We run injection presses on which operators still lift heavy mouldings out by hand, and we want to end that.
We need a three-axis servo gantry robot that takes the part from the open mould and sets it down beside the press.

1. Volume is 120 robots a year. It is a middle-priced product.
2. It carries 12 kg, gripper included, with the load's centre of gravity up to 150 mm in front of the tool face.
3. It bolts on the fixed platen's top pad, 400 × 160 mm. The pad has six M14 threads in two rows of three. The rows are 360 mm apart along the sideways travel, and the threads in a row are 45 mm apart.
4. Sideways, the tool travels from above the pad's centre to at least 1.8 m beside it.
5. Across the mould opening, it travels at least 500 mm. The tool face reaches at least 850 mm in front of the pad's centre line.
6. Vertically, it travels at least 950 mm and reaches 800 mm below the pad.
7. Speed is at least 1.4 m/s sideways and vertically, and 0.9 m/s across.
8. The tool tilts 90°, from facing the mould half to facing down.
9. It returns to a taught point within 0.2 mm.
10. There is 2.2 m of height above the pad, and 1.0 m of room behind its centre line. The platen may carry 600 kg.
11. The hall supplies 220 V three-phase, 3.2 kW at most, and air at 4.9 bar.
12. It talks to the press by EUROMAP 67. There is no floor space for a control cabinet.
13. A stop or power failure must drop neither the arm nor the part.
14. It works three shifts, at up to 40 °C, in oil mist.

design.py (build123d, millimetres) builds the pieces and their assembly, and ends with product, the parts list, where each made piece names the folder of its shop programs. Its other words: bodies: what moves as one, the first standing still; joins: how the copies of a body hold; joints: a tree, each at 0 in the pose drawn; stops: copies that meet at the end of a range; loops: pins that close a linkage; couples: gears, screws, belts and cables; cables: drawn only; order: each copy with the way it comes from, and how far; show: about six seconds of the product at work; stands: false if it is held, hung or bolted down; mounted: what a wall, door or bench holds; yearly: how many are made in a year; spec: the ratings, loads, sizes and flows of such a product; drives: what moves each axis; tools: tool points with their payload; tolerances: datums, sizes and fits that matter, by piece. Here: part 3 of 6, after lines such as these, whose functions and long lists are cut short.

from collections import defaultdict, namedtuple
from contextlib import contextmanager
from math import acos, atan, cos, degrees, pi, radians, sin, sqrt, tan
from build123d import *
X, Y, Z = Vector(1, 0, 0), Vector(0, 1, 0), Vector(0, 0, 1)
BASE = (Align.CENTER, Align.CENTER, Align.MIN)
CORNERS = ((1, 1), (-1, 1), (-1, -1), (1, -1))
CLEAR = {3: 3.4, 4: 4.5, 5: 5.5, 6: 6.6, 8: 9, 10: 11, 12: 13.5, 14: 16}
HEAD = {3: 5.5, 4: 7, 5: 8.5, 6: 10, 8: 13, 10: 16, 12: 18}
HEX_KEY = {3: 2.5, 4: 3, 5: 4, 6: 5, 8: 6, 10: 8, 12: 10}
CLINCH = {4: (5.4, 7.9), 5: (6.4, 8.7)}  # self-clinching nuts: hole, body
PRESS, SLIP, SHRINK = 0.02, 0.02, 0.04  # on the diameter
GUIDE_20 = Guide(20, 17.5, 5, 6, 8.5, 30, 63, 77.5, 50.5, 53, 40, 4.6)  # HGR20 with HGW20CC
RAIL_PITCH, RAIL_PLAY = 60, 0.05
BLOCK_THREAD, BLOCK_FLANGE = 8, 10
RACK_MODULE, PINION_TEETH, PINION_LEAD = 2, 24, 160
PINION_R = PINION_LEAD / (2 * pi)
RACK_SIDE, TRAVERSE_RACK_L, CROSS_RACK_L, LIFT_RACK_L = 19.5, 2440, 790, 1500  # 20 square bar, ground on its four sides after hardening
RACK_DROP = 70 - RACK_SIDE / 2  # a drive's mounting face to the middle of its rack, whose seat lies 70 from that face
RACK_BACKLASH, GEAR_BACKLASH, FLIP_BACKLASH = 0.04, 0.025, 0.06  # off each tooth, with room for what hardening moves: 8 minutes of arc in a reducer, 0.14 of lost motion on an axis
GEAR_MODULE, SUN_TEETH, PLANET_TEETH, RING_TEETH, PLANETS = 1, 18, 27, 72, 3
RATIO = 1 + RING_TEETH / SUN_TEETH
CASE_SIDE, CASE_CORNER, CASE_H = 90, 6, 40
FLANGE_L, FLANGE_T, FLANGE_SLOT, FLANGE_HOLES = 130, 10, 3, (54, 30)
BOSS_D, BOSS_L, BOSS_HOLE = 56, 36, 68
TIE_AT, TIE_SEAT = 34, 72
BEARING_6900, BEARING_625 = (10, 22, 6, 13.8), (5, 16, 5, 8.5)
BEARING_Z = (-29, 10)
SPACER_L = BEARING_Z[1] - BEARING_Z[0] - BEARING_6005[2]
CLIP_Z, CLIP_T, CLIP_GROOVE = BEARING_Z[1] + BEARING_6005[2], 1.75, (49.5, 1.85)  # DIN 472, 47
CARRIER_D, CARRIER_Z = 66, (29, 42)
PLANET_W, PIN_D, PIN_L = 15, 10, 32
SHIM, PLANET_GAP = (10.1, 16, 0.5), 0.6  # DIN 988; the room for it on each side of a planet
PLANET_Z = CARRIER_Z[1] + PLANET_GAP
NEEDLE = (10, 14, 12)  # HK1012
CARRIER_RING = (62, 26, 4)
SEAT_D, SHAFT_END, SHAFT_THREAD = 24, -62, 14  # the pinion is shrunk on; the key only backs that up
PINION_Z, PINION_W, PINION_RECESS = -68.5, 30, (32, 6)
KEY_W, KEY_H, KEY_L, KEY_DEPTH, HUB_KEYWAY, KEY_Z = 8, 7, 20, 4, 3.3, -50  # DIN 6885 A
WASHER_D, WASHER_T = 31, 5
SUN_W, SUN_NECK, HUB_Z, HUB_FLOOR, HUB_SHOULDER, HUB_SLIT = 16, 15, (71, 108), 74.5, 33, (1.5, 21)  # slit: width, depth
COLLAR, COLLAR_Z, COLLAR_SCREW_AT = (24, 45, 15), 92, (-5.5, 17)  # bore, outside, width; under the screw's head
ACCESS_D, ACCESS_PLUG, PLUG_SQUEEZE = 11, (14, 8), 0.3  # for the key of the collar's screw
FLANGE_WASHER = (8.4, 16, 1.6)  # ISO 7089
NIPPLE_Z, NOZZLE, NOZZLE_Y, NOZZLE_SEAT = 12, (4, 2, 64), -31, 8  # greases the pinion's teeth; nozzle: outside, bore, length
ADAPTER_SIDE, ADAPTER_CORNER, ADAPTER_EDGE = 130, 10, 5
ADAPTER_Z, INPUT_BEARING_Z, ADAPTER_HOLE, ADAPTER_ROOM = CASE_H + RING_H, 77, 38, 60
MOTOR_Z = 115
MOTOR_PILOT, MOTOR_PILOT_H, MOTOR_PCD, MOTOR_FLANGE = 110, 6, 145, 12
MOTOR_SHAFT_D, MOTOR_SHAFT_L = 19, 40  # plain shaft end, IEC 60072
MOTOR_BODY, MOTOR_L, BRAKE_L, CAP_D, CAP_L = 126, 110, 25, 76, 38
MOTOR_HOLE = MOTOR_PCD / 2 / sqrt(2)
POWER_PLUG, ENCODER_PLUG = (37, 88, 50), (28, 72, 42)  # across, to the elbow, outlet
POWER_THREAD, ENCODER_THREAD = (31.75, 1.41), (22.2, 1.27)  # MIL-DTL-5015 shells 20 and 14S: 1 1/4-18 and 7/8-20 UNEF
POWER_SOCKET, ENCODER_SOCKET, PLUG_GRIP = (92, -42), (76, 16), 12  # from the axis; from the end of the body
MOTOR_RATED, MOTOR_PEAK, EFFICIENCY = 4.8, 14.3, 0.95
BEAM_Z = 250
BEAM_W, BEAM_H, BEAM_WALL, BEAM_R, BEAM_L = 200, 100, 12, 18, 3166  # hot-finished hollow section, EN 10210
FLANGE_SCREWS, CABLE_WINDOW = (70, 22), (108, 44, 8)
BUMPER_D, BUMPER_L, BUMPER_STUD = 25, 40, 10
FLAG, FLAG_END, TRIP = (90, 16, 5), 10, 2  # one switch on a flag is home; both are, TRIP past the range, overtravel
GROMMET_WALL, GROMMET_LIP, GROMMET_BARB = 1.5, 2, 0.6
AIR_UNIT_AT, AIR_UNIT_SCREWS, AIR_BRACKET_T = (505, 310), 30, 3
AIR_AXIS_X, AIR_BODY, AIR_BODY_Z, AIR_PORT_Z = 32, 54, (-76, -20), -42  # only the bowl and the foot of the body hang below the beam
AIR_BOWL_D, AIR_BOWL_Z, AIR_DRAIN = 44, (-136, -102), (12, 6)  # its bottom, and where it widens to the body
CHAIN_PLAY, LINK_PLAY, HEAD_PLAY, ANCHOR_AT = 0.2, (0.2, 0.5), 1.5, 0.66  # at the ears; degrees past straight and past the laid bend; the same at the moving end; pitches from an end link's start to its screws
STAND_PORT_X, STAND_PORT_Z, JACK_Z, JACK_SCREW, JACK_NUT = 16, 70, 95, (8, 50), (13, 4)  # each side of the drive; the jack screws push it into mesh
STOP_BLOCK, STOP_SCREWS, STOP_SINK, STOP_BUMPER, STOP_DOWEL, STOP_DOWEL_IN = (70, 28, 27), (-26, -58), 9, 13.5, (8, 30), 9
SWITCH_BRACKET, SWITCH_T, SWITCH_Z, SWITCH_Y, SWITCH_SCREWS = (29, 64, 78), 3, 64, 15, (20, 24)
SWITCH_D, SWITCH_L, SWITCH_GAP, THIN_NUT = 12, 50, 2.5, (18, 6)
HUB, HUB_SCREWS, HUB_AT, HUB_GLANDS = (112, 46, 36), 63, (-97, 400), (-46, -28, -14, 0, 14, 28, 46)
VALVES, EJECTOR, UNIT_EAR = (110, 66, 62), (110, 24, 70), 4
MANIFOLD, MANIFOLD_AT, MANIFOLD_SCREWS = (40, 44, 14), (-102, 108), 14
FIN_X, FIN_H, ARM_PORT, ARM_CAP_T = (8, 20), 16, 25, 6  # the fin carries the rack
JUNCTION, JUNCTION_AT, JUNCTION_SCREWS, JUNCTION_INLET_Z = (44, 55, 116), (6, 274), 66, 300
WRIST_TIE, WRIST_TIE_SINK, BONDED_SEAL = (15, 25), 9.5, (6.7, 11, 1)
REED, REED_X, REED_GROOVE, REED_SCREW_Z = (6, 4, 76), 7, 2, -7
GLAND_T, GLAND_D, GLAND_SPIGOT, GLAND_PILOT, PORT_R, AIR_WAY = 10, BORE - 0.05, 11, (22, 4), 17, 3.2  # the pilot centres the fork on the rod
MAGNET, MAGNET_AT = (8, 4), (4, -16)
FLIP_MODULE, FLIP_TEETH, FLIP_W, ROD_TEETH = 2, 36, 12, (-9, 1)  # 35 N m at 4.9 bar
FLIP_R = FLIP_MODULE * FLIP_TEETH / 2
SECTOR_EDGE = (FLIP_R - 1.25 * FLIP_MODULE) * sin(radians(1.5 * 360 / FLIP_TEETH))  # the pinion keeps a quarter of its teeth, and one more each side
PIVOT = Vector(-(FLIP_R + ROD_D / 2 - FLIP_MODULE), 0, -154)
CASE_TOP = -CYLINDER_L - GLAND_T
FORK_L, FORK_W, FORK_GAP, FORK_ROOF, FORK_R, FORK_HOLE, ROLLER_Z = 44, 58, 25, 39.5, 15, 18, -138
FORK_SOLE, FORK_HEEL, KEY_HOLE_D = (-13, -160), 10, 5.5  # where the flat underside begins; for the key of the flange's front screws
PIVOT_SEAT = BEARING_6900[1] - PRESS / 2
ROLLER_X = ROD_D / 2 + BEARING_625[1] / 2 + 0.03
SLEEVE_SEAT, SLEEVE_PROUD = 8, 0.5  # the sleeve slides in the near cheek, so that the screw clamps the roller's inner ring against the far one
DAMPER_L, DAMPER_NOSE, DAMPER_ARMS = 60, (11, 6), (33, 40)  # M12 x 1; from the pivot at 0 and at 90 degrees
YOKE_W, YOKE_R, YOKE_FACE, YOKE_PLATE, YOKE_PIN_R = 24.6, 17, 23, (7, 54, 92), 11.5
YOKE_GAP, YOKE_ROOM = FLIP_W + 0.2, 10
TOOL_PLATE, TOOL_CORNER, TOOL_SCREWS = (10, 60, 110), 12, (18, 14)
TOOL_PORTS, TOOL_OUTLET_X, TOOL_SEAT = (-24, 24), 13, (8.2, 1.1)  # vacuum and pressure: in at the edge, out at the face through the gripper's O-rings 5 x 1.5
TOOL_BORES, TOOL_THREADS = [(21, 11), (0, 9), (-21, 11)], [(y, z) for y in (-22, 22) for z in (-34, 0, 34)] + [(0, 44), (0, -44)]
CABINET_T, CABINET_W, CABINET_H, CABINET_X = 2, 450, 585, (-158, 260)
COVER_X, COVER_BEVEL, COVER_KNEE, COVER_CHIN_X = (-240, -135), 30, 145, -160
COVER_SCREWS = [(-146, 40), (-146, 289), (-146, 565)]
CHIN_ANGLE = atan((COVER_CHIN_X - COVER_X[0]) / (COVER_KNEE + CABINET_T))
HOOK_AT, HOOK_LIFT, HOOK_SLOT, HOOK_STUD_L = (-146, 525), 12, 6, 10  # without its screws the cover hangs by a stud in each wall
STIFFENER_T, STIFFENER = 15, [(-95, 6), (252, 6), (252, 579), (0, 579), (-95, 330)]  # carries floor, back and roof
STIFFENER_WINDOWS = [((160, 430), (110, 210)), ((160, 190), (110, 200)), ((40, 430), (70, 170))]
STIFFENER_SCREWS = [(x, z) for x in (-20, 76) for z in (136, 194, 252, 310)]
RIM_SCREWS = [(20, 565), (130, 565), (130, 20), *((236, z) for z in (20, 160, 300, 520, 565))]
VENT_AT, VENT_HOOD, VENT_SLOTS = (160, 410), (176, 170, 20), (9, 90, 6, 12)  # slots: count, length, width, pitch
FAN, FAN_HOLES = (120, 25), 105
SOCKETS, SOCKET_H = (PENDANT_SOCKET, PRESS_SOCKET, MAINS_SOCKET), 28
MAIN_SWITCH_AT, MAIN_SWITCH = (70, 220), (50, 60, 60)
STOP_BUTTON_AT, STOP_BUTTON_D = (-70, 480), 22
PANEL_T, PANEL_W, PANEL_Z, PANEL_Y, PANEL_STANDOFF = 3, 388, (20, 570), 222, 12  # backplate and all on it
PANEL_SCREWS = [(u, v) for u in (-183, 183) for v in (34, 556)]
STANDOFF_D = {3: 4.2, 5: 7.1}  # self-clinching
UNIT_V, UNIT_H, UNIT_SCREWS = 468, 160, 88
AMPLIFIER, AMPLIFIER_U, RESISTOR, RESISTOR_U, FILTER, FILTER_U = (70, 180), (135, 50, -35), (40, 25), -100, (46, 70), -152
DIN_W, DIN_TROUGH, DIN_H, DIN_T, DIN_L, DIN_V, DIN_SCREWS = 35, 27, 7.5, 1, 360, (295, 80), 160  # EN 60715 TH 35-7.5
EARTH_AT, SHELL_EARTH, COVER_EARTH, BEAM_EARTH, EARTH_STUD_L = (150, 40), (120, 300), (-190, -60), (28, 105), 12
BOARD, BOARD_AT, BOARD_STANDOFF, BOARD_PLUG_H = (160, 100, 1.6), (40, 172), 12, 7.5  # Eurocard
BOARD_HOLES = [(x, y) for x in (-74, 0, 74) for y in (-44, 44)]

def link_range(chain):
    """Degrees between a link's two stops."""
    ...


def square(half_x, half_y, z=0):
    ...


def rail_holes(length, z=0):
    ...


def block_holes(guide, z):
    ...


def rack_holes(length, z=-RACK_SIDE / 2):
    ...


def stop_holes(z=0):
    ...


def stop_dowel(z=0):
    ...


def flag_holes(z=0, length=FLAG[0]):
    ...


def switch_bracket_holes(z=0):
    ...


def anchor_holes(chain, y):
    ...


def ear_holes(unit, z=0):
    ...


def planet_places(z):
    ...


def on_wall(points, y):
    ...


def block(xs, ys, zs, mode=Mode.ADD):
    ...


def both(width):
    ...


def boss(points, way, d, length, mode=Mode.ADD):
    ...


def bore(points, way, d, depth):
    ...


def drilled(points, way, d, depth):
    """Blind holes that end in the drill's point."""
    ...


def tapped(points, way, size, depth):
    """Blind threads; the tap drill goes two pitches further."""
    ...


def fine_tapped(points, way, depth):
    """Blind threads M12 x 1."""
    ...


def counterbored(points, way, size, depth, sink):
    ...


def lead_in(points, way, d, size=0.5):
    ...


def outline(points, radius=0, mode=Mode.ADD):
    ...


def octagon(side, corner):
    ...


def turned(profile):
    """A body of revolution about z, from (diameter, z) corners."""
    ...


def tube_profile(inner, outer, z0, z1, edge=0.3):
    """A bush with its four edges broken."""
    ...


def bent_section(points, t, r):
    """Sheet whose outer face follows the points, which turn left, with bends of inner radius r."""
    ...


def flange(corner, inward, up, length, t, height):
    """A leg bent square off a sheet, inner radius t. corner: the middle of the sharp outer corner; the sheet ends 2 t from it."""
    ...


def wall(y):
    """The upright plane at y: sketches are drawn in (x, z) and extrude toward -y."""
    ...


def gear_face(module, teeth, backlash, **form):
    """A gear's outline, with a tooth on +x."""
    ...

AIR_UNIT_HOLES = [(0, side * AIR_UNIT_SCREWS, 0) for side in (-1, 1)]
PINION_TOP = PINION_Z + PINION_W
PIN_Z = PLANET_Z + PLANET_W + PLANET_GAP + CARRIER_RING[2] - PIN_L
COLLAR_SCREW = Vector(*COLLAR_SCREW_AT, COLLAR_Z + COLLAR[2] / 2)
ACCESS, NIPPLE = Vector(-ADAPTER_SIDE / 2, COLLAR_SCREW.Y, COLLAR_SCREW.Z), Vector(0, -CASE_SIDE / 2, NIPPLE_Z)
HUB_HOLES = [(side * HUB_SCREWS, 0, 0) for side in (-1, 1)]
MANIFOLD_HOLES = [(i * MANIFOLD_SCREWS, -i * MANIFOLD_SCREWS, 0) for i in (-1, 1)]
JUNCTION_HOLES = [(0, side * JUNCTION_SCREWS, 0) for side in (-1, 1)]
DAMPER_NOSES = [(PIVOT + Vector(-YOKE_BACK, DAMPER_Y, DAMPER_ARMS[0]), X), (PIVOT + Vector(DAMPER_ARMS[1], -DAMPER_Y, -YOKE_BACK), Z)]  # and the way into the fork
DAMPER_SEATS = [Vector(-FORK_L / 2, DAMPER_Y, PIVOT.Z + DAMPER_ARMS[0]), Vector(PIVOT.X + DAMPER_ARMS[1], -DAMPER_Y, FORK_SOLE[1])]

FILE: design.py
def make_wrist_fork():
    half, floor, sole = FORK_L / 2, PIVOT.Z + FORK_ROOF, FORK_SOLE[1]
    throat = (-half, PIVOT.Z + FORK_R)
    with BuildPart() as fork:
        with BuildSketch(Plane.XZ) as side_view:
            with BuildLine():
                nose = CenterArc((PIVOT.X, PIVOT.Z), FORK_R, 90, 200)
                Polyline(nose @ 1, FORK_SOLE, (half - FORK_HEEL, sole), (half, sole + FORK_HEEL), (half, CASE_TOP), (-half, CASE_TOP), throat, nose @ 0)
            make_face()
            fillet([side_view.vertices().sort_by_distance((*corner, 0))[0] for corner in (throat, FORK_SOLE)], 7.5)
        extrude(amount=FORK_W / 2, both=True)
        block((PIVOT.X - FORK_R, half), both(FORK_GAP), (PIVOT.Z - FORK_R, floor), Mode.SUBTRACT)
        bore([(0, 0, CASE_TOP)], -Z, GLAND_PILOT[0], CASE_TOP - floor)
        lead_in([(0, 0, CASE_TOP)], -Z, GLAND_PILOT[0])
        tapped(square(*WRIST_TIE, CASE_TOP), -Z, 4, 8)
        bore([(-ARM_PORT, side * ARM_PORT, PIVOT.Z - FORK_R) for side in (-1, 1)], Z, KEY_HOLE_D, 3 * FORK_R)
        for (tip, way), seat in zip(DAMPER_NOSES, DAMPER_SEATS):
            fine_tapped([seat], way, DAMPER_L - (seat - tip).length + 3)
        bore([DAMPER_SEATS[1]], Z, SWITCH_D - 1, CASE_TOP - sole)  # the upright one's tap drill runs out under the gland
        bore([PIVOT - Y * FORK_W / 2], Y, FORK_HOLE, FORK_W)
        for side, d in ((-1, SLEEVE_SEAT), (1, 5)):  # the roller's sleeve passes one cheek, and its screw is tapped into the other
            bore([PIVOT + Y * side * FORK_W / 2], -side * Y, PIVOT_SEAT, BEARING_6900[2] + 1)
            lead_in([PIVOT + Y * side * FORK_W / 2], -side * Y, PIVOT_SEAT)
            bore([(ROLLER_X, side * FORK_W / 2, ROLLER_Z)], -side * Y, d, FORK_W / 2)
        lead_in([(ROLLER_X, -FORK_W / 2, ROLLER_Z)], Y, SLEEVE_SEAT)
    return fork.part


YOKE_PINS = [(YOKE_PIN_R, 0), (0, -YOKE_PIN_R)]
PIVOT_D = BEARING_6900[0]


def make_flip_pinion():
    with BuildPart() as pinion:
        extrude(gear_face(FLIP_MODULE, FLIP_TEETH, FLIP_BACKLASH), FLIP_W / 2, dir=Z, both=True)
        block((-SECTOR_EDGE, 2 * FLIP_R), (-2 * FLIP_R, SECTOR_EDGE), both(FLIP_W), Mode.INTERSECT)
        bore([(0, 0, -FLIP_W / 2)], Z, PIVOT_D - PRESS, FLIP_W)
        bore([(*pin, -FLIP_W / 2) for pin in YOKE_PINS], Z, 5 - PRESS, FLIP_W)
    return pinion.part


def make_yoke():
    """The origin is the pivot."""
    t, width, height = YOKE_PLATE
    with BuildPart() as yoke:
        block((-YOKE_FACE, t - YOKE_FACE), both(width), both(height))
        block((t - YOKE_FACE, 0), both(YOKE_W), both(2 * YOKE_R))
        boss([(0, -YOKE_W / 2, 0)], Y, 2 * YOKE_R, YOKE_W)
        block((-YOKE_ROOM, YOKE_R), both(YOKE_GAP), both(height), Mode.SUBTRACT)
        bore([(0, -YOKE_W / 2, 0)], Y, PIVOT_D + 0.03, YOKE_W)
        bore(on_wall(YOKE_PINS, -YOKE_W / 2), Y, 5 - PRESS, YOKE_W)
        bore([(-YOKE_FACE, i * TOOL_SCREWS[0], j * TOOL_SCREWS[1]) for i, j in CORNERS], X, 5, t)
    return yoke.part


PIVOT_L, PIVOT_THREAD = FORK_W - 2, 12
PIVOT_PIN = [(0, 0), (PIVOT_D - 1, 0), (PIVOT_D + 0.01, 0.5), (PIVOT_D + 0.01, PIVOT_L), (12.5, PIVOT_L), (12.5, PIVOT_L + 1.5), (11.5, PIVOT_L + 2), (0, PIVOT_L + 2)]
ROLLER_BUSH_L = (FORK_GAP - BEARING_625[2]) / 2
ROLLER_BUSH = tube_profile(5.1, 8, 0, ROLLER_BUSH_L, 0.2)
SLEEVE_IN, SLEEVE_OUT, SLEEVE_L = 5.3, SLEEVE_SEAT - 0.03, (FORK_W - BEARING_625[2]) / 2 + SLEEVE_PROUD
ROLLER_SLEEVE = [(SLEEVE_IN, 0), (SLEEVE_OUT - 0.4, 0), (SLEEVE_OUT, 0.2), (SLEEVE_OUT, SLEEVE_L - 0.2), (SLEEVE_OUT - 0.4, SLEEVE_L), (SLEEVE_IN, SLEEVE_L)]


def make_pivot_pin():
    with BuildPart() as pin:
        turned(PIVOT_PIN)
        tapped([(0, 0, 0)], Z, 6, PIVOT_THREAD)
    return pin.part


def make_roller_bush():
    with BuildPart() as bush:
        turned(ROLLER_BUSH)
    return bush.part


def make_roller_sleeve():
    with BuildPart() as sleeve:
        turned(ROLLER_SLEEVE)
    return sleeve.part


def make_tool_plate():
    """Flat: x across, y up; z = 0 lies on the yoke."""
    t, width, height = TOOL_PLATE
    with BuildPart() as plate:
        with BuildSketch() as plan:
            Rectangle(width, height)
            chamfer(plan.vertices(), TOOL_CORNER)
        extrude(amount=t)
        for y, d in TOOL_BORES:
            bore([(0, y)], Z, d, t)
        bore(TOOL_THREADS, Z, 5, t)
        counterbored(square(*TOOL_SCREWS, t), -Z, 5, t, 5.2)
        ports, outlets = ([(x, y, z) for y in TOOL_PORTS] for x, z in ((width / 2, t / 2), (TOOL_OUTLET_X, t)))
        drilled(ports, -X, 4.2, width / 2 - TOOL_OUTLET_X + 2)
        bore(ports, -X, 5, 7)
        bore(outlets, -Z, AIR_WAY, t / 2)
        bore(outlets, -Z, *TOOL_SEAT)
    return plate.part


# ================================================================ cabinet
BEAM_SCREWS = [(i * FLANGE_SCREWS[0], BEAM_H / 2 + j * FLANGE_SCREWS[1]) for i, j in CORNERS]
FAN_SCREWS = [(VENT_AT[0] + i * FAN_HOLES / 2, VENT_AT[1] + j * FAN_HOLES / 2) for i, j in CORNERS]
SOCKET_HOLES = [(socket.at[0], socket.at[1] + side * socket.screws) for socket in SOCKETS for side in (-1, 1)]


def make_cabinet_shell():
    """Floor, back and roof."""
    t, (front, back) = CABINET_T, CABINET_X
    with BuildPart() as shell:
        with BuildSketch(wall(CABINET_W)):
            bent_section([(front, -t), (back, -t), (back, CABINET_H + t), (front, CABINET_H + t)], t, t)
        extrude(amount=CABINET_W)
        bore([(back, PANEL_Y - u, v) for u, v in PANEL_SCREWS], -X, STANDOFF_D[5], t)
        bore([SHELL_EARTH], -Z, 5, t)  # flush stud
    return shell.part


def cabinet_wall(windows):
    """Flat: x as on the cabinet, y up."""
    t, (front, back), (count, length, width, pitch) = CABINET_T, CABINET_X, VENT_SLOTS
    with BuildSketch() as plan:
        with Locations((front, 0)):
            Rectangle(back - t - front, CABINET_H, align=Align.MIN)
        fillet(plan.vertices().group_by(Axis.X)[-1], t + 0.5)
        with Locations(VENT_AT), GridLocations(0, pitch, 1, count):
            SlotOverall(length, width, mode=Mode.SUBTRACT)
        for centre, size in windows:
            with Locations(centre):
                RectangleRounded(*size, mode=Mode.SUBTRACT)
        with Locations((HOOK_AT[0], HOOK_AT[1] + HOOK_LIFT / 2)):
            SlotCenterToCenter(HOOK_LIFT, HOOK_SLOT, rotation=90, mode=Mode.SUBTRACT)
        with Locations((front, HOOK_AT[1] + HOOK_LIFT)):
            Rectangle(2 * (HOOK_AT[0] - front), HOOK_SLOT, mode=Mode.SUBTRACT)
    extrude(plan.sketch, t)
    bore(COVER_SCREWS, Z, CLINCH[5][0], t)


def make_near_wall():
    with BuildPart() as side:
        cabinet_wall([((0, BEAM_H / 2), CABLE_WINDOW)])
        bore(BEAM_SCREWS, Z, CLEAR[10], CABINET_T)
        bore(STIFFENER_SCREWS + RIM_SCREWS, Z, CLEAR[6], CABINET_T)
    return side.part


def make_far_wall():
    with BuildPart() as side:
        cabinet_wall([(socket.at, socket.hole) for socket in SOCKETS])
        bore(FAN_SCREWS + SOCKET_HOLES, Z, CLINCH[4][0], CABINET_T)
        bore([STOP_BUTTON_AT, MAIN_SWITCH_AT], Z, STOP_BUTTON_D + 0.5, CABINET_T)
    return side.part


def make_stiffener():
    with BuildPart() as plate:
        with BuildSketch():
            outline(STIFFENER, 5)
            with Locations((0, BEAM_H / 2)):
                RectangleRounded(*CABLE_WINDOW, mode=Mode.SUBTRACT)
            for centre, size in STIFFENER_WINDOWS:
                with Locations(centre):
                    RectangleRounded(*size, 20, mode=Mode.SUBTRACT)
        extrude(amount=STIFFENER_T)
        bore(BEAM_SCREWS, Z, CLEAR[10], STIFFENER_T)
        bore(STIFFENER_SCREWS + RIM_SCREWS, Z, 6, STIFFENER_T)
        bore([BEAM_EARTH], Z, 5, STIFFENER_T)
    return plate.part


def make_vent_hood():
    """Open below; z = 0 is its outer face."""
    t, (width, height, depth) = CABINET_T, VENT_HOOD
    with BuildPart() as hood:
        block(both(width - 4 * t), (-height / 2, height / 2 - 2 * t), (0, t))
        flange((0, height / 2, 0), -Y, Z, width - 4 * t, t, depth)
        for side in (-1, 1):
            flange((side * width / 2, -t, 0), -side * X, Z, height - 2 * t, t, depth)
    return hood.part


COVER_HALF = CABINET_W / 2 + CABINET_T  # the cover's pieces are centred on y = 0


def chin_z(x):
    return COVER_KNEE - (x - COVER_X[0]) / tan(CHIN_ANGLE)

def make_cabinet_cover():
    t, (front, back), half, bevel = CABINET_T, COVER_X, COVER_HALF, COVER_BEVEL
    run, land = bevel * sqrt(2), 2 * t * tan(pi / 8) + 0.5  # a bevel's width, and what a bend takes of it
    heel = chin_z(front + bevel)
    with BuildPart() as cover:
        with BuildSketch(Plane.XY.offset(-t)):
            bent_section([(back, half), (front + bevel, half), (front, half - bevel), (front, bevel - half), (front + bevel, -half), (back, -half)], t, t)
        extrude(amount=CABINET_H + 2 * t)
        # the lower edge follows the chin, square to the sheet on each face
        block((front, front + 2 * t), both(2 * (half - bevel)), (-t, COVER_KNEE), Mode.SUBTRACT)
        block((front, front + bevel + land), both(2 * half), (-t, heel), Mode.SUBTRACT)
        with BuildSketch(Plane.XZ):
            outline([(front + bevel + land, heel), (front + bevel + land, -t), (COVER_CHIN_X, -t)])
        extrude(amount=half, both=True, mode=Mode.SUBTRACT)
        for side in (-1, 1):
            along = Vector(1, side, 0).normalized()
            with BuildSketch(Plane((front, side * (half - bevel), 0), along, along.cross(Z))):
                outline([(-land, COVER_KNEE), (land, COVER_KNEE), (run - land, heel), (-land, heel)])
            extrude(amount=2 * t, both=True, mode=Mode.SUBTRACT)
            bore(on_wall(COVER_SCREWS, side * half), -side * Y, CLEAR[5], t)
            bore(on_wall([HOOK_AT], side * half), -side * Y, 5, t)  # flush stud
    return cover.part


def cover_plan(front, back):
    """The room inside the cover between two values of x, as (x, y) corners, with 0.2 for the weld."""
    inner = COVER_HALF - CABINET_T - 0.2
    narrow = COVER_HALF - COVER_BEVEL - CABINET_T * sqrt(2) - 0.6 + front - COVER_X[0]
    side = [(front, narrow), (front + inner - narrow, inner), (back, inner)]
    return side + [(x, -y) for x, y in side[::-1]]


def make_cover_top():
    with BuildPart() as top:
        with BuildSketch():
            outline(cover_plan(COVER_X[0] + CABINET_T, CABINET_X[0] - 0.5))
        extrude(amount=CABINET_T)
        bore([COVER_EARTH], Z, 5, CABINET_T)  # flush stud
    return top.part


def make_cover_chin():
    """Flat: x runs down the slope from the knee."""
    with BuildPart() as chin:
        with BuildSketch():
            outline([((x - COVER_X[0]) / sin(CHIN_ANGLE), y) for x, y in cover_plan(COVER_X[0] + 0.7, COVER_CHIN_X - 0.5)])
        extrude(amount=CABINET_T)
    return chin.part


def unit_holes(us, z=0):
    return [(u, UNIT_V + side * UNIT_SCREWS, z) for u in us for side in (-1, 1)]


UNITS_U = (*AMPLIFIER_U, RESISTOR_U, FILTER_U)
DIN_HOLES = [(side * DIN_SCREWS, v) for v in DIN_V for side in (-1, 0, 1)]
BOARD_POSTS = [(BOARD_AT[0] + x, BOARD_AT[1] + y) for x, y in BOARD_HOLES]
PANEL_NUTS = [(u, v, -PANEL_T) for u, v, *_ in unit_holes(UNITS_U) + DIN_HOLES]


def make_backplate():
    with BuildPart() as plate:
        with BuildSketch():
            with Locations((0, sum(PANEL_Z) / 2)):
                RectangleRounded(PANEL_W, PANEL_Z[1] - PANEL_Z[0], 4)
        extrude(amount=-PANEL_T)
        bore(PANEL_SCREWS, -Z, CLEAR[5], PANEL_T)
        bore(PANEL_NUTS, Z, CLINCH[4][0], PANEL_T)
        bore([EARTH_AT], -Z, 5, PANEL_T)  # flush stud
        bore(BOARD_POSTS, -Z, STANDOFF_D[3], PANEL_T)
    return plate.part


def make_io_board():
    with BuildPart() as board:
        Box(*BOARD, align=BASE)
        bore(BOARD_HOLES, Z, 3.2, BOARD[2])
    return board.part


# ================================================================ bought parts
def hex_socket(size, z, depth):
    with BuildSketch(Plane.XY.offset(z)) as key:
        RegularPolygon(size / 2, 6, major_radius=False)
    extrude(key.sketch, -depth, mode=Mode.SUBTRACT)


def shank(size, length):
    tip = min(0.12 * size, 0.6)
    return [(0, -length), (size - 2 * tip, -length), (size, tip - length)]


def make_cap_screw(size, length):
    """ISO 4762"""
    with BuildPart() as screw:
        turned([*shank(size, length), (size, 0), (HEAD[size], 0), (HEAD[size], 0.9 * size), (0.9 * HEAD[size], size), (0, size)])
        hex_socket(HEX_KEY[size], size, 0.55 * size)
    return screw.part


def make_button_screw(size, length):
    """ISO 7380"""
    head, height = min(1.9 * size, 10.5), 0.55 * size
    with BuildPart() as screw:
        turned([*shank(size, length), (size, 0), (head, 0), (head, 0.15 * height), (0.9 * head, 0.4 * height), (0.4 * head, height), (0, height)])
        hex_socket(HEX_KEY[size] * 0.75, height, 0.6 * height)
    return screw.part


def make_sunk_screw(size, length):
    """ISO 10642"""
    with BuildPart() as screw:
        turned([*shank(size, length), (size, -0.62 * size), (2.24 * size, 0), (0, 0)])
        hex_socket(HEX_KEY[size] * 0.75, 0, 0.44 * size)
    return screw.part


def make_set_screw():
    """ISO 4026"""
    with BuildPart() as screw:
        turned([*shank(*JACK_SCREW), (JACK_SCREW[0], 0), (0, 0)])
        hex_socket(4, 0, 5)
    return screw.part


def make_collar():
    inner, outer, width = COLLAR
    seat = (*COLLAR_SCREW_AT, width / 2)
    with BuildPart() as collar:
        add(make_ring(*COLLAR))
        block(both(HUB_SLIT[0]), (0, outer), (0, width), Mode.SUBTRACT)
        bore([seat], X, 6, outer)
        bore([seat], X, CLEAR[6], -COLLAR_SCREW_AT[0])
        bore([seat], -X, HEAD[6] + 0.5, outer)
    return collar.part


def make_blind_plug(hole, head, length):
    with BuildPart() as plug:
        turned([(0, -length), (hole - 1, -length), (hole + PLUG_SQUEEZE, 1.5 - length), (hole + PLUG_SQUEEZE, 0), (head, 0), (head - 1, 1.5), (0, 1.5)])
    return plug.part


def make_nozzle():
    """Closed at its lower end; the grease leaves toward +y."""
    outer, inner, length = NOZZLE
    with BuildPart() as nozzle:
        add(make_pin(outer, length))
        bore([(0, 0, 1)], Z, inner, length)
        bore([(0, 0, 3)], Y, inner - 0.5, outer)
    return nozzle.part


def make_damper():
    """The stop collar's face is at z = 0."""
    nose, length = DAMPER_NOSE
    with BuildPart() as damper:
        turned([(0, 0), (nose, 0), (nose, length), (SWITCH_D, length), (SWITCH_D, DAMPER_L - 0.6), (SWITCH_D - 1.2, DAMPER_L), (0, DAMPER_L)])
        for side in (-1, 1):  # spanner flats
            block((side * 5, side * nose), both(nose), (0, length), Mode.SUBTRACT)
    return damper.part


def make_ring(inner, outer, height):
    """Washers, bearing rings, seals and standoffs."""
    with BuildPart() as ring:
        Cylinder(outer / 2, height, align=BASE)
        bore([(0, 0, 0)], Z, inner, height)
    return ring.part


def make_inner_ring(bearing):
    return make_ring(bearing[0], bearing[3], bearing[2])


def make_outer_ring(bearing):
    return make_ring(bearing[3] + 0.04, bearing[1], bearing[2])


def make_nut(size, flats, height):
    with BuildPart() as nut:
        with BuildSketch():
            RegularPolygon(flats / 2, 6, major_radius=False)
            Circle(size / 2, mode=Mode.SUBTRACT)
        extrude(amount=height)
    return nut.part


def make_clinch_nut(size):
    hole, body = CLINCH[size]
    with BuildPart() as nut:
        turned([(size, -0.9), (hole, -0.9), (hole, 0), (body, 0), (body, 2), (size, 2)])
    return nut.part


def make_stud(length):
    """Self-clinching M5, with a flush head at z = 0."""
    with BuildPart() as stud:
        turned([(0, 0), (5, 0), (5, length - 0.6), (3.8, length), (0, length)])
    return stud.part


def make_cable_lug():
    """DIN 46237, 5 - 2.5; the wire leaves along x."""
    with BuildPart() as lug:
        Cylinder(5, LUG_T, align=BASE)
        block((0, 9), both(5), (0, LUG_T))
        boss([(8, 0, 3)], X, 6, LUG_MOUTH.X - 8)
        bore([(0, 0, 0)], Z, 5.3, LUG_T)
    return lug.part


LUG_T, LUG_MOUTH = 1, Vector(18, 0, 3)


def make_lock_nut():
    """ISO 7040"""
    with BuildPart() as nut:
        add(make_nut(5, 8, 4.7))
        turned([(5, 4.7), (7.5, 4.7), (6.4, 6.2), (5, 6.2)])
    return nut.part


def make_grommet(hole, length):
    """Pushed in until its barb springs out behind the wall."""
    inner, lip, barb = hole - 2 * GROMMET_WALL, hole + 2 * GROMMET_LIP, hole + 2 * GROMMET_BARB
    with BuildPart() as grommet:
        turned([(inner, -length - 2), (hole - 1, -length - 2), (barb, -length), (hole, -length), (hole, 0), (lip, 0), (lip, GROMMET_LIP), (inner, GROMMET_LIP)])
    return grommet.part


def make_window_grommet(window, length):
    """The same for a window of (width, height, corner radius)."""
    with BuildPart() as grommet:
        for grow, z, height, mode in ((GROMMET_LIP, 0, GROMMET_LIP, Mode.ADD), (0, -length, length, Mode.ADD), (GROMMET_BARB, -length - 1, 1, Mode.ADD), (-GROMMET_WALL, -length - 1, length + 1 + GROMMET_LIP, Mode.SUBTRACT)):
            with BuildSketch(Plane.XY.offset(z)):
                RectangleRounded(window[0] + 2 * grow, window[1] + 2 * grow, window[2] + grow)
            extrude(amount=height, mode=mode)
    return grommet.part


def make_pin(d, length):
    with BuildPart() as pin:
        turned([(0, 0), (0.8 * d, 0), (d, d / 10), (d, length - d / 10), (0.8 * d, length), (0, length)])
    return pin.part


def make_magnet():
    with BuildPart() as magnet:
        Cylinder(MAGNET[0] / 2, MAGNET[1], align=BASE)
    return magnet.part


def make_o_ring(inner, cord):
    with BuildPart() as ring:
        Torus((inner + cord) / 2, cord / 2)
    return ring.part


def make_key():
    with BuildPart() as key:
        with BuildSketch():
            SlotOverall(KEY_L, KEY_W)
        extrude(amount=KEY_H)
    return key.part


def make_circlip():
    with BuildPart() as clip:
        add(make_ring(42, CLIP_GROOVE[0], CLIP_T))
        block((0, CLIP_GROOVE[0]), both(12), (0, CLIP_T), Mode.SUBTRACT)
    return clip.part


def rail_section(guide, grow=0):
    half, h = guide.w / 2 + grow, guide.h
    side = [(half, -grow), (half, 0.27 * h + grow), (half - 3, 0.42 * h + grow), (half - 3, 0.6 * h - grow), (half, 0.75 * h - grow), (half, h - 1.5 + grow), (half - 1.5, h + grow)]
    return side + [(-x, z) for x, z in side[::-1]]


def make_rail(guide, length):
    with BuildPart() as rail:
        with BuildSketch(wall(length)):
            outline(rail_section(guide))
        extrude(amount=length)
        counterbored(rail_holes(length, guide.h), -Z, guide.screw, guide.h, guide.sink)
        bore(rail_holes(length), Z, guide.hole, guide.h)
    return rail.part


def make_guide_block(guide):
    """z = 0 is the rail's seat. The size 20 block has a flange with plain holes."""
    flanged, width = guide is GUIDE_20, min(guide.block_w, 2 * guide.w + 2)
    with BuildPart() as runner:
        block(both(width), both(guide.steel_l), (guide.gap, guide.height))
        block(both(width - 1), both(guide.block_l), (guide.gap, guide.height - 1))
        boss([(0, guide.block_l / 2, guide.height - 7)], Y, 6, 8)  # grease nipple
        if flanged:
            block(both(guide.block_w), both(guide.steel_l), (guide.height - BLOCK_FLANGE, guide.height))
            bore(block_holes(guide, guide.height), -Z, CLEAR[5], BLOCK_FLANGE)
        else:
            bore(block_holes(guide, guide.height), -Z, guide.screw, BLOCK_THREAD + 2)
        with BuildSketch(Plane.XZ):
            outline(rail_section(guide, RAIL_PLAY))
        extrude(amount=guide.block_l, both=True, mode=Mode.SUBTRACT)
    return runner.part


def make_motor(length):
    """Stator housing, ribbed at the corners, with the power socket toward -y."""
    half, reach, back = MOTOR_BODY / 2, *POWER_SOCKET
    rib = [(half, 22), (half - 5, 22), (half - 5, 27), (half, 27), (half, 33), (half - 11, 33), (half - 11, 40)]
    quarter = [*rib, (40, 40), *((y, x) for x, y in rib[::-1])]
    with BuildPart() as motor:
        with BuildSketch():
            outline(octagon(ADAPTER_SIDE, ADAPTER_CORNER))
        extrude(amount=MOTOR_FLANGE)
        with BuildSketch():
            outline([(x * c - y * s, x * s + y * c) for c, s in ((1, 0), (0, 1), (-1, 0), (0, -1)) for x, y in quarter])
        extrude(amount=length)
        with BuildSketch(Plane.XY.offset(length - 16)):
            outline(octagon(MOTOR_BODY + 1, 36))
        extrude(amount=16)
        boss([(0, 0, 0)], -Z, MOTOR_PILOT, MOTOR_PILOT_H)
        block(both(42), (-half - 13, 0), (length + back - 21, length + back + 21))
        boss([(0, 0, length + back)], -Y, POWER_THREAD[0], reach)
        bore(square(MOTOR_HOLE, MOTOR_HOLE), Z, CLEAR[8], MOTOR_FLANGE)
        bore([(0, 0, -MOTOR_PILOT_H)], Z, MOTOR_SHAFT_D + 0.06, 20)
        bore([(0, 0, 1.95)], Z, 25.06, 38.1)
    return motor.part


def make_motor_shaft():
    with BuildPart() as shaft:
        turned([*shank(MOTOR_SHAFT_D, MOTOR_SHAFT_L), (MOTOR_SHAFT_D, 2), (25, 2), (25, 40), (0, 40)])
    return shaft.part


def make_encoder():
    with BuildPart() as cap:
        Cylinder(CAP_D / 2, CAP_L, align=BASE)
        fillet(cap.edges().sort_by(Axis.Z)[-1], 5)
        boss([(0, 0, ENCODER_SOCKET[1])], -Y, ENCODER_THREAD[0], ENCODER_SOCKET[0])
    return cap.part


def make_plug(plug, socket):
    """Elbow plug: its mouth is at z = 0, its lead leaves along x."""
    d, rise, outlet = plug
    with BuildPart() as elbow:
        turned([(0, 0), (d, 0), (d, 20), (d - 6, 20), (d - 6, 26), (d, 26), (d, 36), (d - 4, 38), (d - 4, rise), (0, rise)])
        with Locations((0, 0, rise)):
            Sphere(d / 2 - 1)
        boss([(0, 0, rise)], X, d - 8, outlet - 8)
        boss([(outlet - 22, 0, rise)], X, d - 3, 10)
        boss([(0, 0, rise)], X, d / 2, outlet)
        bore([(0, 0, 0)], Z, socket[0], PLUG_GRIP)
    return elbow.part


def make_link(chain, pins=True, eyes=True, seat=0):
    """One link from its pins at x = 0 to its eyes a pitch on. The shoulders stop it at straight and at the bend in which it is laid.
    An end link lacks one of the two, and has a floor on its outer (seat -1) or inner side (seat 1); both lock like any other link."""
    p, half, width, side = chain.pitch, chain.height / 2, chain.width / 2, chain.side
    ear, pin = 0.74 * half, 0.5 * half
    outer, inner = (half * tan(radians(abs(angle) / 2)) for angle in link_range(chain))
    heel = outer if eyes else half * tan(radians(HEAD_PLAY)) - outer
    with BuildPart() as link:
        for way in (Z, -Z):
            start, middle = way * (width - side), way * (width - side / 2)
            with BuildSketch(Plane.XY.offset(start.Z)):
                outline([(inner, half), (0, 0), (heel, -half), (p - outer, -half), (p, 0), (p - inner, half)])
            extrude(amount=side, dir=way)
            if pins:
                boss([start], way, 2 * ear, side / 2)
                bore([middle - way * CHAIN_PLAY], way, 2 * (ear + CHAIN_PLAY), side)
                boss([start], way, pin, side)
            if eyes:
                boss([middle + X * p], way, 2 * ear, side / 2)
                bore([start + X * p], way, 2 * (ear + CHAIN_PLAY), side / 2)
                bore([start + X * p], way, pin + CHAIN_PLAY, side)
        if seat:
            block((ANCHOR_AT * p - 10, ANCHOR_AT * p + 10), (seat * (half - chain.bar_t), seat * (half + chain.stand)), both(chain.width - 2 * side * eyes))
            bore(anchor_holes(chain, 0), seat * Y, CLEAR[5], chain.height)
        else:
            for face in (-1, 1):
                block(((p - chain.bar_w) / 2, (p + chain.bar_w) / 2), (face * (half - chain.bar_t), face * half), both(chain.width - 2 * side))
    return link.part


def make_bumper():
    with BuildPart() as bumper:
        turned([*shank(8, BUMPER_STUD), (8, 0), (BUMPER_D, 0), (BUMPER_D, BUMPER_L - 3), (BUMPER_D - 4, BUMPER_L), (0, BUMPER_L)])
    return bumper.part


def make_switch():
    """Its sensing face is at z = 0."""
    with BuildPart() as switch:
        turned([(0, 0), (SWITCH_D, 0), (SWITCH_D, SWITCH_L - 6), (8, SWITCH_L - 6), (8, SWITCH_L), (0, SWITCH_L)])
    return switch.part


def make_nipple():
    with BuildPart() as nipple:
        turned([*shank(6, 6), (6, 0), (6, 4), (4.5, 7), (6.5, 10), (4, 13), (0, 13)])
        add(make_nut(5, 9, 4))
    return nipple.part


def make_elbow(thread, body, rise, outlet):
    """Air fitting: screwed in along -z, the hose leaves along x."""
    with BuildPart() as fitting:
        turned([*shank(thread, 4), (thread, 0), (body, 0), (body, rise + body / 2), (body - 4, rise + body / 2), (body - 4, rise + body / 2 + 4), (0, rise + body / 2 + 4)])
        boss([(0, 0, rise)], X, body - 1, outlet)
    return fitting.part


AIR_OUTLET, AIR_SWITCH_LEAD = Vector(AIR_AXIS_X, -78, AIR_PORT_Z), Vector(AIR_AXIS_X, -78, BEAM_Z + BEAM_H / 2 - AIR_UNIT_AT[1])


def make_air_unit():
    """Shut-off valve, filter regulator, check valve and pressure switch on a bracket; the origin is on the beam, between the screws."""
    (bottom, neck), (low, high), half = AIR_BOWL_Z, AIR_BODY_Z, AIR_BODY / 2
    drain_d, drain_l = AIR_DRAIN
    with BuildPart() as filter_regulator:
        turned([(0, bottom - drain_l), (drain_d, bottom - drain_l), (drain_d, bottom), (AIR_BOWL_D - 8, bottom), (AIR_BOWL_D, bottom + 4), (AIR_BOWL_D, neck), (AIR_BODY + 4, low),
                (AIR_BODY + 4, low + 6), (30, low + 6), (30, high + 12), (38, high + 12), (38, high + 40), (34, high + 44), (0, high + 44)])
    with BuildPart() as unit:
        add(Pos(AIR_AXIS_X, 0, 0) * filter_regulator.part)
        block((0, AIR_BRACKET_T), both(2 * AIR_UNIT_SCREWS + 18), (AIR_PORT_Z, 12))
        block((AIR_BRACKET_T, AIR_AXIS_X + half), both(AIR_BODY), (low + 6, high))
        # behind the beam: shut-off with its padlock knob and supply elbow, check valve, pressure switch
        block((AIR_AXIS_X - 16, AIR_AXIS_X + 16), (half, 64), (AIR_PORT_Z - 14, AIR_PORT_Z + 16))
        boss([(AIR_AXIS_X + 16, 46, AIR_PORT_Z)], X, 22, 16)
        boss([(AIR_AXIS_X, 64, AIR_PORT_Z)], Y, 18, 26)
        boss([(AIR_AXIS_X, 80, AIR_PORT_Z)], X, 14, 30)
        block((AIR_AXIS_X - 14, AIR_AXIS_X + 14), (AIR_OUTLET.Y, -half), (AIR_PORT_Z - 12, AIR_PORT_Z + 12))
        block((AIR_AXIS_X - 18, AIR_AXIS_X + 18), (AIR_SWITCH_LEAD.Y, -44), (AIR_PORT_Z + 12, 10))
        bore(AIR_UNIT_HOLES, X, CLEAR[6], AIR_BRACKET_T)
    return unit.part


def make_eared(size, holes, screw):
    """A case that stands on z = 0, with an ear for each screw."""
    with BuildPart() as unit:
        with BuildSketch():
            RectangleRounded(*size[:2], 3)
        extrude(amount=size[2])
        with BuildSketch():
            with Locations(*[Pos(x, y) * Rot(0, 0, 90 * (x == 0)) for x, y, _ in holes]):
                RectangleRounded(16, 14, 2)
        extrude(amount=UNIT_EAR)
        bore(holes, Z, CLEAR[screw], UNIT_EAR)
    return unit.part


def make_valves():
    length, width, height = VALVES
    with BuildPart() as valves:
        add(make_eared(VALVES, ear_holes(VALVES), 4))
        for k in (-1, 1):  # three valves on one base
            block((k * length / 6 - 1, k * length / 6 + 1), both(width), (height / 3, height), Mode.SUBTRACT)
    return valves.part


def make_sensor_hub():
    with BuildPart() as hub:
        add(make_eared((HUB[0], HUB[1], HUB[2] - 6), HUB_HOLES, 4))
        boss([(x, 0, 0) for x in HUB_GLANDS], Z, 11, HUB[2])
        boss([(x, 0, 0) for x in (HUB_GLANDS[0], HUB_GLANDS[-1])], Z, 18, HUB[2])  # for the trunk
    return hub.part


def make_junction_box():
    with BuildPart() as box:
        add(make_eared((JUNCTION[0], JUNCTION[2], JUNCTION[1]), JUNCTION_HOLES, 5))
        bore([(0, 0, 0)], Z, JUNCTION[0] - 6, JUNCTION[1] - 4)
        block(both(JUNCTION[0] - 6), both(JUNCTION[2] - 24), (0, JUNCTION[1] - 4), Mode.SUBTRACT)
        bore(JUNCTION_PORTS, Y, 10, 12)
        boss([JUNCTION_GLAND], -Y, 9, GLAND_NOSE)  # a grommet for the switch's lead
        boss([(JUNCTION[0] / 2, -36, 36)], X, SWITCH_D, 12)  # M12 socket for the gripper's sensors
    return box.part


JUNCTION_PORTS = [(x, -JUNCTION[2] / 2, z) for z in (15, 38) for x in (11, -11)]
JUNCTION_GLAND, GLAND_NOSE = (0, -JUNCTION[2] / 2, 26.5), 2


def make_union():
    with BuildPart() as union:
        turned([*shank(10, 8), (10, 0), (10, 8), (15, 8), (15, 28), (11, 28), (11, 34), (0, 34)])
        add(make_nut(8, 16, 8))
    return union.part


def make_manifold():
    with BuildPart() as manifold:
        Box(*MANIFOLD, align=BASE)
        bore(MANIFOLD_HOLES, Z, CLEAR[4], MANIFOLD[2])
        bore(MANIFOLD_PORTS, -Z, 10, 8)
    return manifold.part


MANIFOLD_PORTS = [(i * 10, i * 11, MANIFOLD[2]) for i in (-1, 1)]


def make_gauge():
    with BuildPart() as gauge:
        turned([*shank(SWITCH_D, 12), (SWITCH_D, 0), (18, 0), (18, 6), (42, 8), (42, 28), (38, 30), (0, 30)])
    return gauge.part


def make_reed_switch():
    """A contact for each end of the stroke; the origin is under its screw."""
    width, t, length = REED
    with BuildPart() as reed:
        block(both(width - 0.1), (6 - length, 6), (0, t))
        bore([(0, 0, 0)], Z, CLEAR[3], t)
    return reed.part


def make_panel_unit(size, fins=0):
    """Amplifier, resistor or filter."""
    width, depth = size
    with BuildPart() as unit:
        add(make_eared((width, UNIT_H, depth), [(0, side * UNIT_SCREWS, 0) for side in (-1, 1)], 4))
        for k in range(fins):
            block((width / 2 - 18, width / 2), both(UNIT_H), (12 + 12 * k, 20 + 12 * k), Mode.SUBTRACT)
    return unit.part


def make_din_rail():
    top, wall_out, wall_in = DIN_H - DIN_T, DIN_TROUGH / 2, DIN_TROUGH / 2 - DIN_T
    side = [(wall_out, 0), (wall_out, top), (DIN_W / 2, top), (DIN_W / 2, DIN_H), (wall_in, DIN_H), (wall_in, DIN_T)]
    with BuildPart() as rail:
        with BuildSketch(Plane.YZ):
            outline(side + [(-y, z) for y, z in side[::-1]])
        extrude(amount=DIN_L / 2, both=True)
        bore([(side * DIN_SCREWS, 0, 0) for side in (-1, 0, 1)], Z, CLEAR[4], DIN_T)
    return rail.part


def make_din_unit(size):
    """A device with a nose and two catches that snap over the rail's flanges; z = 0 is the backplate."""
    width, height, depth = size
    lip, under = DIN_W / 2, DIN_H - DIN_T
    catch = [(lip, DIN_H), (lip, under), (lip - 0.6, under), (lip, under - 2.5), (lip + 1.2, under - 2.5), (lip + 1.2, DIN_H)]
    with BuildPart() as unit:
        block(both(width), both(height), (DIN_H, depth - 14))
        block(both(width), both(45), (DIN_H, depth))
        with BuildSketch(Plane.YZ):
            for side in (-1, 1):
                outline([(side * y, z) for y, z in catch])
        extrude(amount=width / 2 - 2, both=True)
    return unit.part


def make_fan():
    side, depth = FAN
    with BuildPart() as fan:
        with BuildSketch():
            RectangleRounded(side, side, 6)
            Circle(side / 2 - 3, mode=Mode.SUBTRACT)
            Circle(22)
            with PolarLocations(38, 7):
                Rectangle(42, 16)
        extrude(amount=depth)
        bore(square(FAN_HOLES / 2, FAN_HOLES / 2), Z, CLEAR[4], depth)
    return fan.part


def make_socket(socket):
    width, height, _ = socket.hole
    with BuildPart() as housing:
        add(make_eared((width + 6, height + 4, SOCKET_H), [(0, side * socket.screws, 0) for side in (-1, 1)], 4))
        block(both(width - 4), both(height - 4), (-16, 0))
        block(both(width - 4), both(height - 4), (SOCKET_H - 12, SOCKET_H), Mode.SUBTRACT)
    return housing.part


def make_main_switch():
    """z = 0 lies on the wall's inner face."""
    with BuildPart() as switch:
        block(both(MAIN_SWITCH[0]), both(MAIN_SWITCH[1]), (-MAIN_SWITCH[2], 0))
        boss([(0, 0, 0)], Z, STOP_BUTTON_D, CABINET_T + 8)
    return switch.part


def make_switch_handle():
    with BuildPart() as handle:
        with BuildSketch():
            RectangleRounded(64, 64, 6)
        extrude(amount=12)
        boss([(0, 0, 12)], Z, 52, 8)
        block(both(52), both(12), (20, 36))
        bore([(0, 0, 0)], Z, STOP_BUTTON_D, 10)
    return handle.part


def make_stop_button():
    with BuildPart() as button:
        turned([(0, -45), (20, -45), (20, -14), (STOP_BUTTON_D, -14), (STOP_BUTTON_D, 0), (30, 0), (30, 10), (20, 10), (20, 18), (40, 18), (40, 26), (30, 32), (0, 32)])
    return button.part


# ================================================================ putting it together
places, bodies, joins, order = defaultdict(list), {"frame": []}, [], []
screw_sizes, dowel_sizes, benches = {}, {}, [order]
SCREWS = {"Cap screw": "ISO4762", "Button screw": "ISO7380", "Sunk screw": "ISO10642"}


def copies(piece, body, where):
    """Adds copies of a piece to a body, and gives their names."""
    names = []
    for place in where if isinstance(where, list) else [where]:
        places[piece].append(place)
        names.append(f"{piece}-{len(places[piece])}")
    bodies.setdefault(body, []).extend(names)
    return names


def toward(frame, way):
    return (frame * Pos(way)).position - frame.position


def step(names, way, travel):
    benches[-1].append({"put": names, "from": way, "travel": travel})
    return names[0]


def put(piece, body, where, way, travel=60, **held):
    """One step of the order: the copies come from that way. Keywords name joins, as weld=[copies]."""
    names = copies(piece, body, where)
    joins.extend([name, other, how] for name in names for how, others in held.items() for other in others)
    return step(names, way, travel)


def screws(kind, size, length, body, frames, points, way, travel=0, aside=None, lock=None):
    """Screws whose heads bear at those points and look that way, both as seen in the frames. aside: where they come from before that.
    lock: thread lock, which short M5 and M8 screws get unless it says otherwise."""
    frames = frames if isinstance(frames, list) else [frames]
    piece = f"{kind} screw M{size}x{length}" + ", thread lock" * (size in (5, 8) and length <= 2.5 * size if lock is None else lock)
    screw_sizes[piece] = f"{SCREWS[kind + ' screw']} M{size}x{length}"
    put(piece, body, [frame * Location(Plane(Vector(point), z_dir=way)) for frame in frames for point in points], toward(frames[0], way), travel or length + 5)
    first_from(aside)


def first_from(aside):
    """What was put last is brought in from the side before it goes home."""
    if aside:
        last = benches[-1][-1]
        last["path"] = [last.pop("from") * last.pop("travel"), aside]


def dowels(size, body, frame, points, way, *pieces, aside=None):
    """Pins that are driven in from that way until their outer ends lie at those points."""
    d, length = size
    dowel_sizes[f"Dowel {d}x{length}"] = f"ISO2338 {d}x{length}"
    put(f"Dowel {d}x{length}", body, [frame * facing(Vector(point) - way * length, way) for point in points], toward(frame, way), length + 5, press=pieces)
    first_from(aside)


def clinch(size, body, frame, points, way, sheet):
    """Nuts pressed into the sheet's face at those points."""
    put(f"Clinch nut M{size}", body, [frame * facing(point, way) for point in points], toward(frame, way), 4, press=[sheet])


def grommets(piece, body, frame, points, way, owner, x_dir=None):
    put(piece, body, [frame * facing(point, way, x_dir) for point in points], toward(frame, way), 30, snap=[owner])


def earth_point(frame, t, sheet):
    """A flush stud pressed through a sheet whose inner face is the frame's z = 0. Its lug follows after coating."""
    put("Earth stud", "frame", frame * Pos(0, 0, -t), toward(frame, -Z), 15, press=[sheet])


def earth_lug(frame):
    put("Cable lug", "frame", frame, toward(frame, Z), 15)
    put("Lock nut", "frame", frame * Pos(0, 0, LUG_T), toward(frame, Z), 15)


@contextmanager
def bench(name, **way_in):
    """What is put inside is built aside, and then comes in as one."""
    benches.append([])
    yield
    steps = benches.pop()
    benches[-1] += [{"group": name, "steps": steps}, {"put": ["@" + name], **way_in}]


def come(way, travel):
    return {"from": way, "travel": travel}


def facing(point, way, x_dir=None):
    return Location(Plane(Vector(point), x_dir, way) if x_dir else Plane(Vector(point), z_dir=way))


def upright(y):
    """For a flat piece drawn in (x, z), whose thickness runs from y toward -y."""
    return Location(wall(y))


def fit_rails(piece, body, frames, guide, length, screw_l):
    put(piece, body, frames, toward(frames[0], Z))
    screws("Cap", guide.screw, screw_l, body, frames, rail_holes(length, guide.h - guide.sink), Z)


def fit_rack(piece, body, frame, length):
    rack = put(piece, body, frame, toward(frame, Z))
    screws("Cap", 5, 30, body, frame, rack_holes(length, RACK_SIDE / 2), Z)
    return rack


def fit_stop(body, frame, seat, bumper=True):
    """The dowel takes the blow, the screws its moment."""
    stop = put("Stop block", body, frame, toward(frame, Z), 30)
    screws("Cap", 8, 30, body, frame, stop_holes(STOP_BLOCK[2] - STOP_SINK), Z)
    dowels(STOP_DOWEL, body, frame, stop_dowel(STOP_DOWEL[1] - STOP_DOWEL_IN), Z, stop, seat)
    if bumper:
        put("Bumper", body, frame * facing((0, 0, STOP_BUMPER), X), toward(frame, X), 20)


def fit_flags(body, frames, piece="Flag", length=FLAG[0]):
    put(piece, body, frames, toward(frames[0], Z), 20)
    screws("Sunk", 5, 12, body, frames, flag_holes(FLAG[2], length), Z)


def fit_switches(axis, frame, tip_x):
    """A bracket with the switches for both ends of an axis, which look toward the flags at tip_x."""
    back = X if tip_x < 0 else -X
    tips = [frame * facing((tip_x, side * SWITCH_Y, SWITCH_Z), back) for side in (-1, 1)]
    with bench(f"{axis} switches", **come(toward(frame, back), 70)):
        put("Switch bracket", "carriage", frame, toward(frame, Z), 30)
        put("Proximity switch", "carriage", tips, toward(frame, back), 50)
        for x, way in ((SWITCH_T, X), (-THIN_NUT[1], -X)):
            put("Thin nut", "carriage", [frame * facing((x, side * SWITCH_Y, SWITCH_Z), X) for side in (-1, 1)], toward(frame, way), 50)
    screws("Cap", 5, 12, "carriage", frame, switch_bracket_holes(SWITCH_T), Z)
    return tips


joints, couples, drives, loops, stops, plug_mouths = [], [], [], [], [], {}


def hinge(name, on, frame, **more):
    joints.append({"name": name, "type": "hinge", "on": on, "moves": name, "at": frame.position, "axis": toward(frame, Z), **more})


def bearing(name, fixed, turning, frame, way, seat):
    rings = copies(f"{name} outer ring", fixed, frame) + copies(f"{name} inner ring", turning, frame)
    step(rings, way, 70)
    joins.append([rings[0], seat, "press"])
    return rings[1]


def fit_drive(axis, body, frame, rack, speed, turn=0, outlet=X, braked=False):
    """Reducer, pinion and motor of one axis. turn: of the motor about its axis; outlet: where its leads leave."""
    up, output, rotor, lift = toward(frame, Z), f"{axis} output", f"{axis} rotor", lambda z: frame * Pos(0, 0, z)
    hinge(output, body, frame)
    hinge(rotor, body, frame)
    with bench(f"{axis} reducer", path=[toward(frame, -X) * 5, up * 110]):
        housing = put("Reducer housing", body, frame, up)
        lower = bearing("Output bearing", body, output, lift(BEARING_Z[0]), up, housing)
        put("Outer spacer", body, lift(BEARING_Z[1] - SPACER_L), up)
        put("Inner spacer", output, lift(BEARING_Z[1] - SPACER_L), up)
        upper = bearing("Output bearing", body, output, lift(BEARING_Z[1]), up, housing)
        put("Circlip", body, lift(CLIP_Z), up, 30, snap=[housing])
        shaft = put("Output shaft", output, frame, up, 110, press=[lower, upper])
        put("Shaft seal", body, lift(-BOSS_L), -up, 40, press=[housing])
        put("Pinion spacer", output, lift(PINION_TOP), -up, 40)
        put("Key", output, frame * facing((SEAT_D / 2 - KEY_DEPTH, 0, KEY_Z), X, Z), toward(frame, X), 10)
        pinion = put("Pinion", output, lift(-RACK_DROP), -up, 30, press=[shaft])
        put("End washer", output, lift(PINION_Z + PINION_RECESS[1] - WASHER_T), -up, 10)
        screws("Sunk", 6, 16, output, frame, [(0, 0, PINION_Z + PINION_RECESS[1] - WASHER_T)], -Z, lock=True)
        put("Grease nozzle", body, frame * Pos(0, NOZZLE_Y, NOZZLE_SEAT - NOZZLE[2]), -up, 20, press=[housing])
        put("Grease nipple", body, frame * facing(NIPPLE, -Y), toward(frame, -Y), 20)
        pins, planets, shim_play = [], [], (PLANET_GAP - SHIM[2]) / 2
        for k, place in enumerate(planet_places(0), 1):
            planet = f"{axis} planet {k}"
            hinge(planet, output, frame * place * Pos(0, 0, PLANET_Z))
            pins.append(put("Planet pin", output, frame * place * Pos(0, 0, PIN_Z), up, 20, press=[shaft]))
            put("Shim", output, frame * place * Pos(0, 0, CARRIER_Z[1] + shim_play), up, 30)
            planets.append(put("Planet", planet, frame * place * Pos(0, 0, PLANET_Z), up, 30))
            put("Needle bearing", planet, frame * place * Pos(0, 0, PLANET_Z + (PLANET_W - NEEDLE[2]) / 2), up, 30, press=planets[-1:])
            put("Shim", output, frame * place * Pos(0, 0, PLANET_Z + PLANET_W + shim_play), up, 30)
        put("Carrier ring", output, lift(PIN_Z + PIN_L - CARRIER_RING[2]), up, 10, press=pins)
    put("Flange washer", body, [frame * Pos(hole) for hole in square(*FLANGE_HOLES, FLANGE_T)], up, 40)
    screws("Cap", 8, 25, body, frame, square(*FLANGE_HOLES, FLANGE_T + FLANGE_WASHER[2]), Z)
    ring = put("Ring gear", body, lift(CASE_H), up, 30, press=[housing])
    with bench(f"{axis} input", **come(up, 40)):
        adapter = put("Motor adapter", body, frame, up, 10, press=[ring])
        sun = put("Sun", rotor, frame, up, 80, press=[bearing("Input bearing", body, rotor, lift(INPUT_BEARING_Z), up, adapter)])
        put("Clamp collar", rotor, lift(COLLAR_Z), up, 30, clamp=[sun])
    screws("Cap", 6, 45, body, frame, square(TIE_AT, TIE_AT, TIE_SEAT), Z)
    kind, length, face = "Brake motor" if braked else "Motor", MOTOR_L + BRAKE_L * braked, lift(MOTOR_Z) * Rot(0, 0, turn)
    motor = copies(kind, body, face) + copies(f"{kind} shaft", rotor, lift(MOTOR_Z)) + copies(f"{kind} encoder", body, face * Pos(0, 0, length))
    step(motor, up, 60)
    joins.append([sun, motor[1], "clamp"])
    screws("Cap", 8, 25, body, face, square(MOTOR_HOLE, MOTOR_HOLE, MOTOR_FLANGE), Z)
    screws("Cap", 6, 16, rotor, frame, [COLLAR_SCREW], -X, travel=80, lock=True)
    put("Access plug", body, frame * facing(ACCESS, -X), toward(frame, -X), 20, press=[adapter])
    for piece, (_, rise, lead), (reach, back) in (("Power plug", POWER_PLUG, POWER_SOCKET), ("Encoder plug", ENCODER_PLUG, ENCODER_SOCKET)):
        place = facing((face * Pos(0, PLUG_GRIP - reach, length + back)).position, toward(face, -Y), outlet)
        put(piece, body, place, toward(face, -Y), 20)
        plug_mouths[axis, piece] = place * Pos(lead, 0, rise)
    spin = -RING_TEETH / PLANET_TEETH
    couples.append({"follows": output, "drive": axis, "ratio": -360 / PINION_LEAD, "between": [pinion, rack]})
    couples.extend({"follows": f"{axis} planet {k}", "drive": output, "ratio": spin, "between": [planet, ring]} for k, planet in enumerate(planets, 1))
    couples.append({"follows": rotor, "drive": f"{axis} planet 1", "ratio": RATIO / spin, "between": [sun, planets[0]]})
    force = RATIO * EFFICIENCY / PINION_R * 1000  # rated up to 2000 rpm, 1070 mm/s, and two thirds of that at 1600 mm/s; one figure is given
    drives.append({"joint": axis, "by": motor[:2], "rated": round(MOTOR_RATED * force), "peak": round(MOTOR_PEAK * force), "speed": speed, "brake": braked})
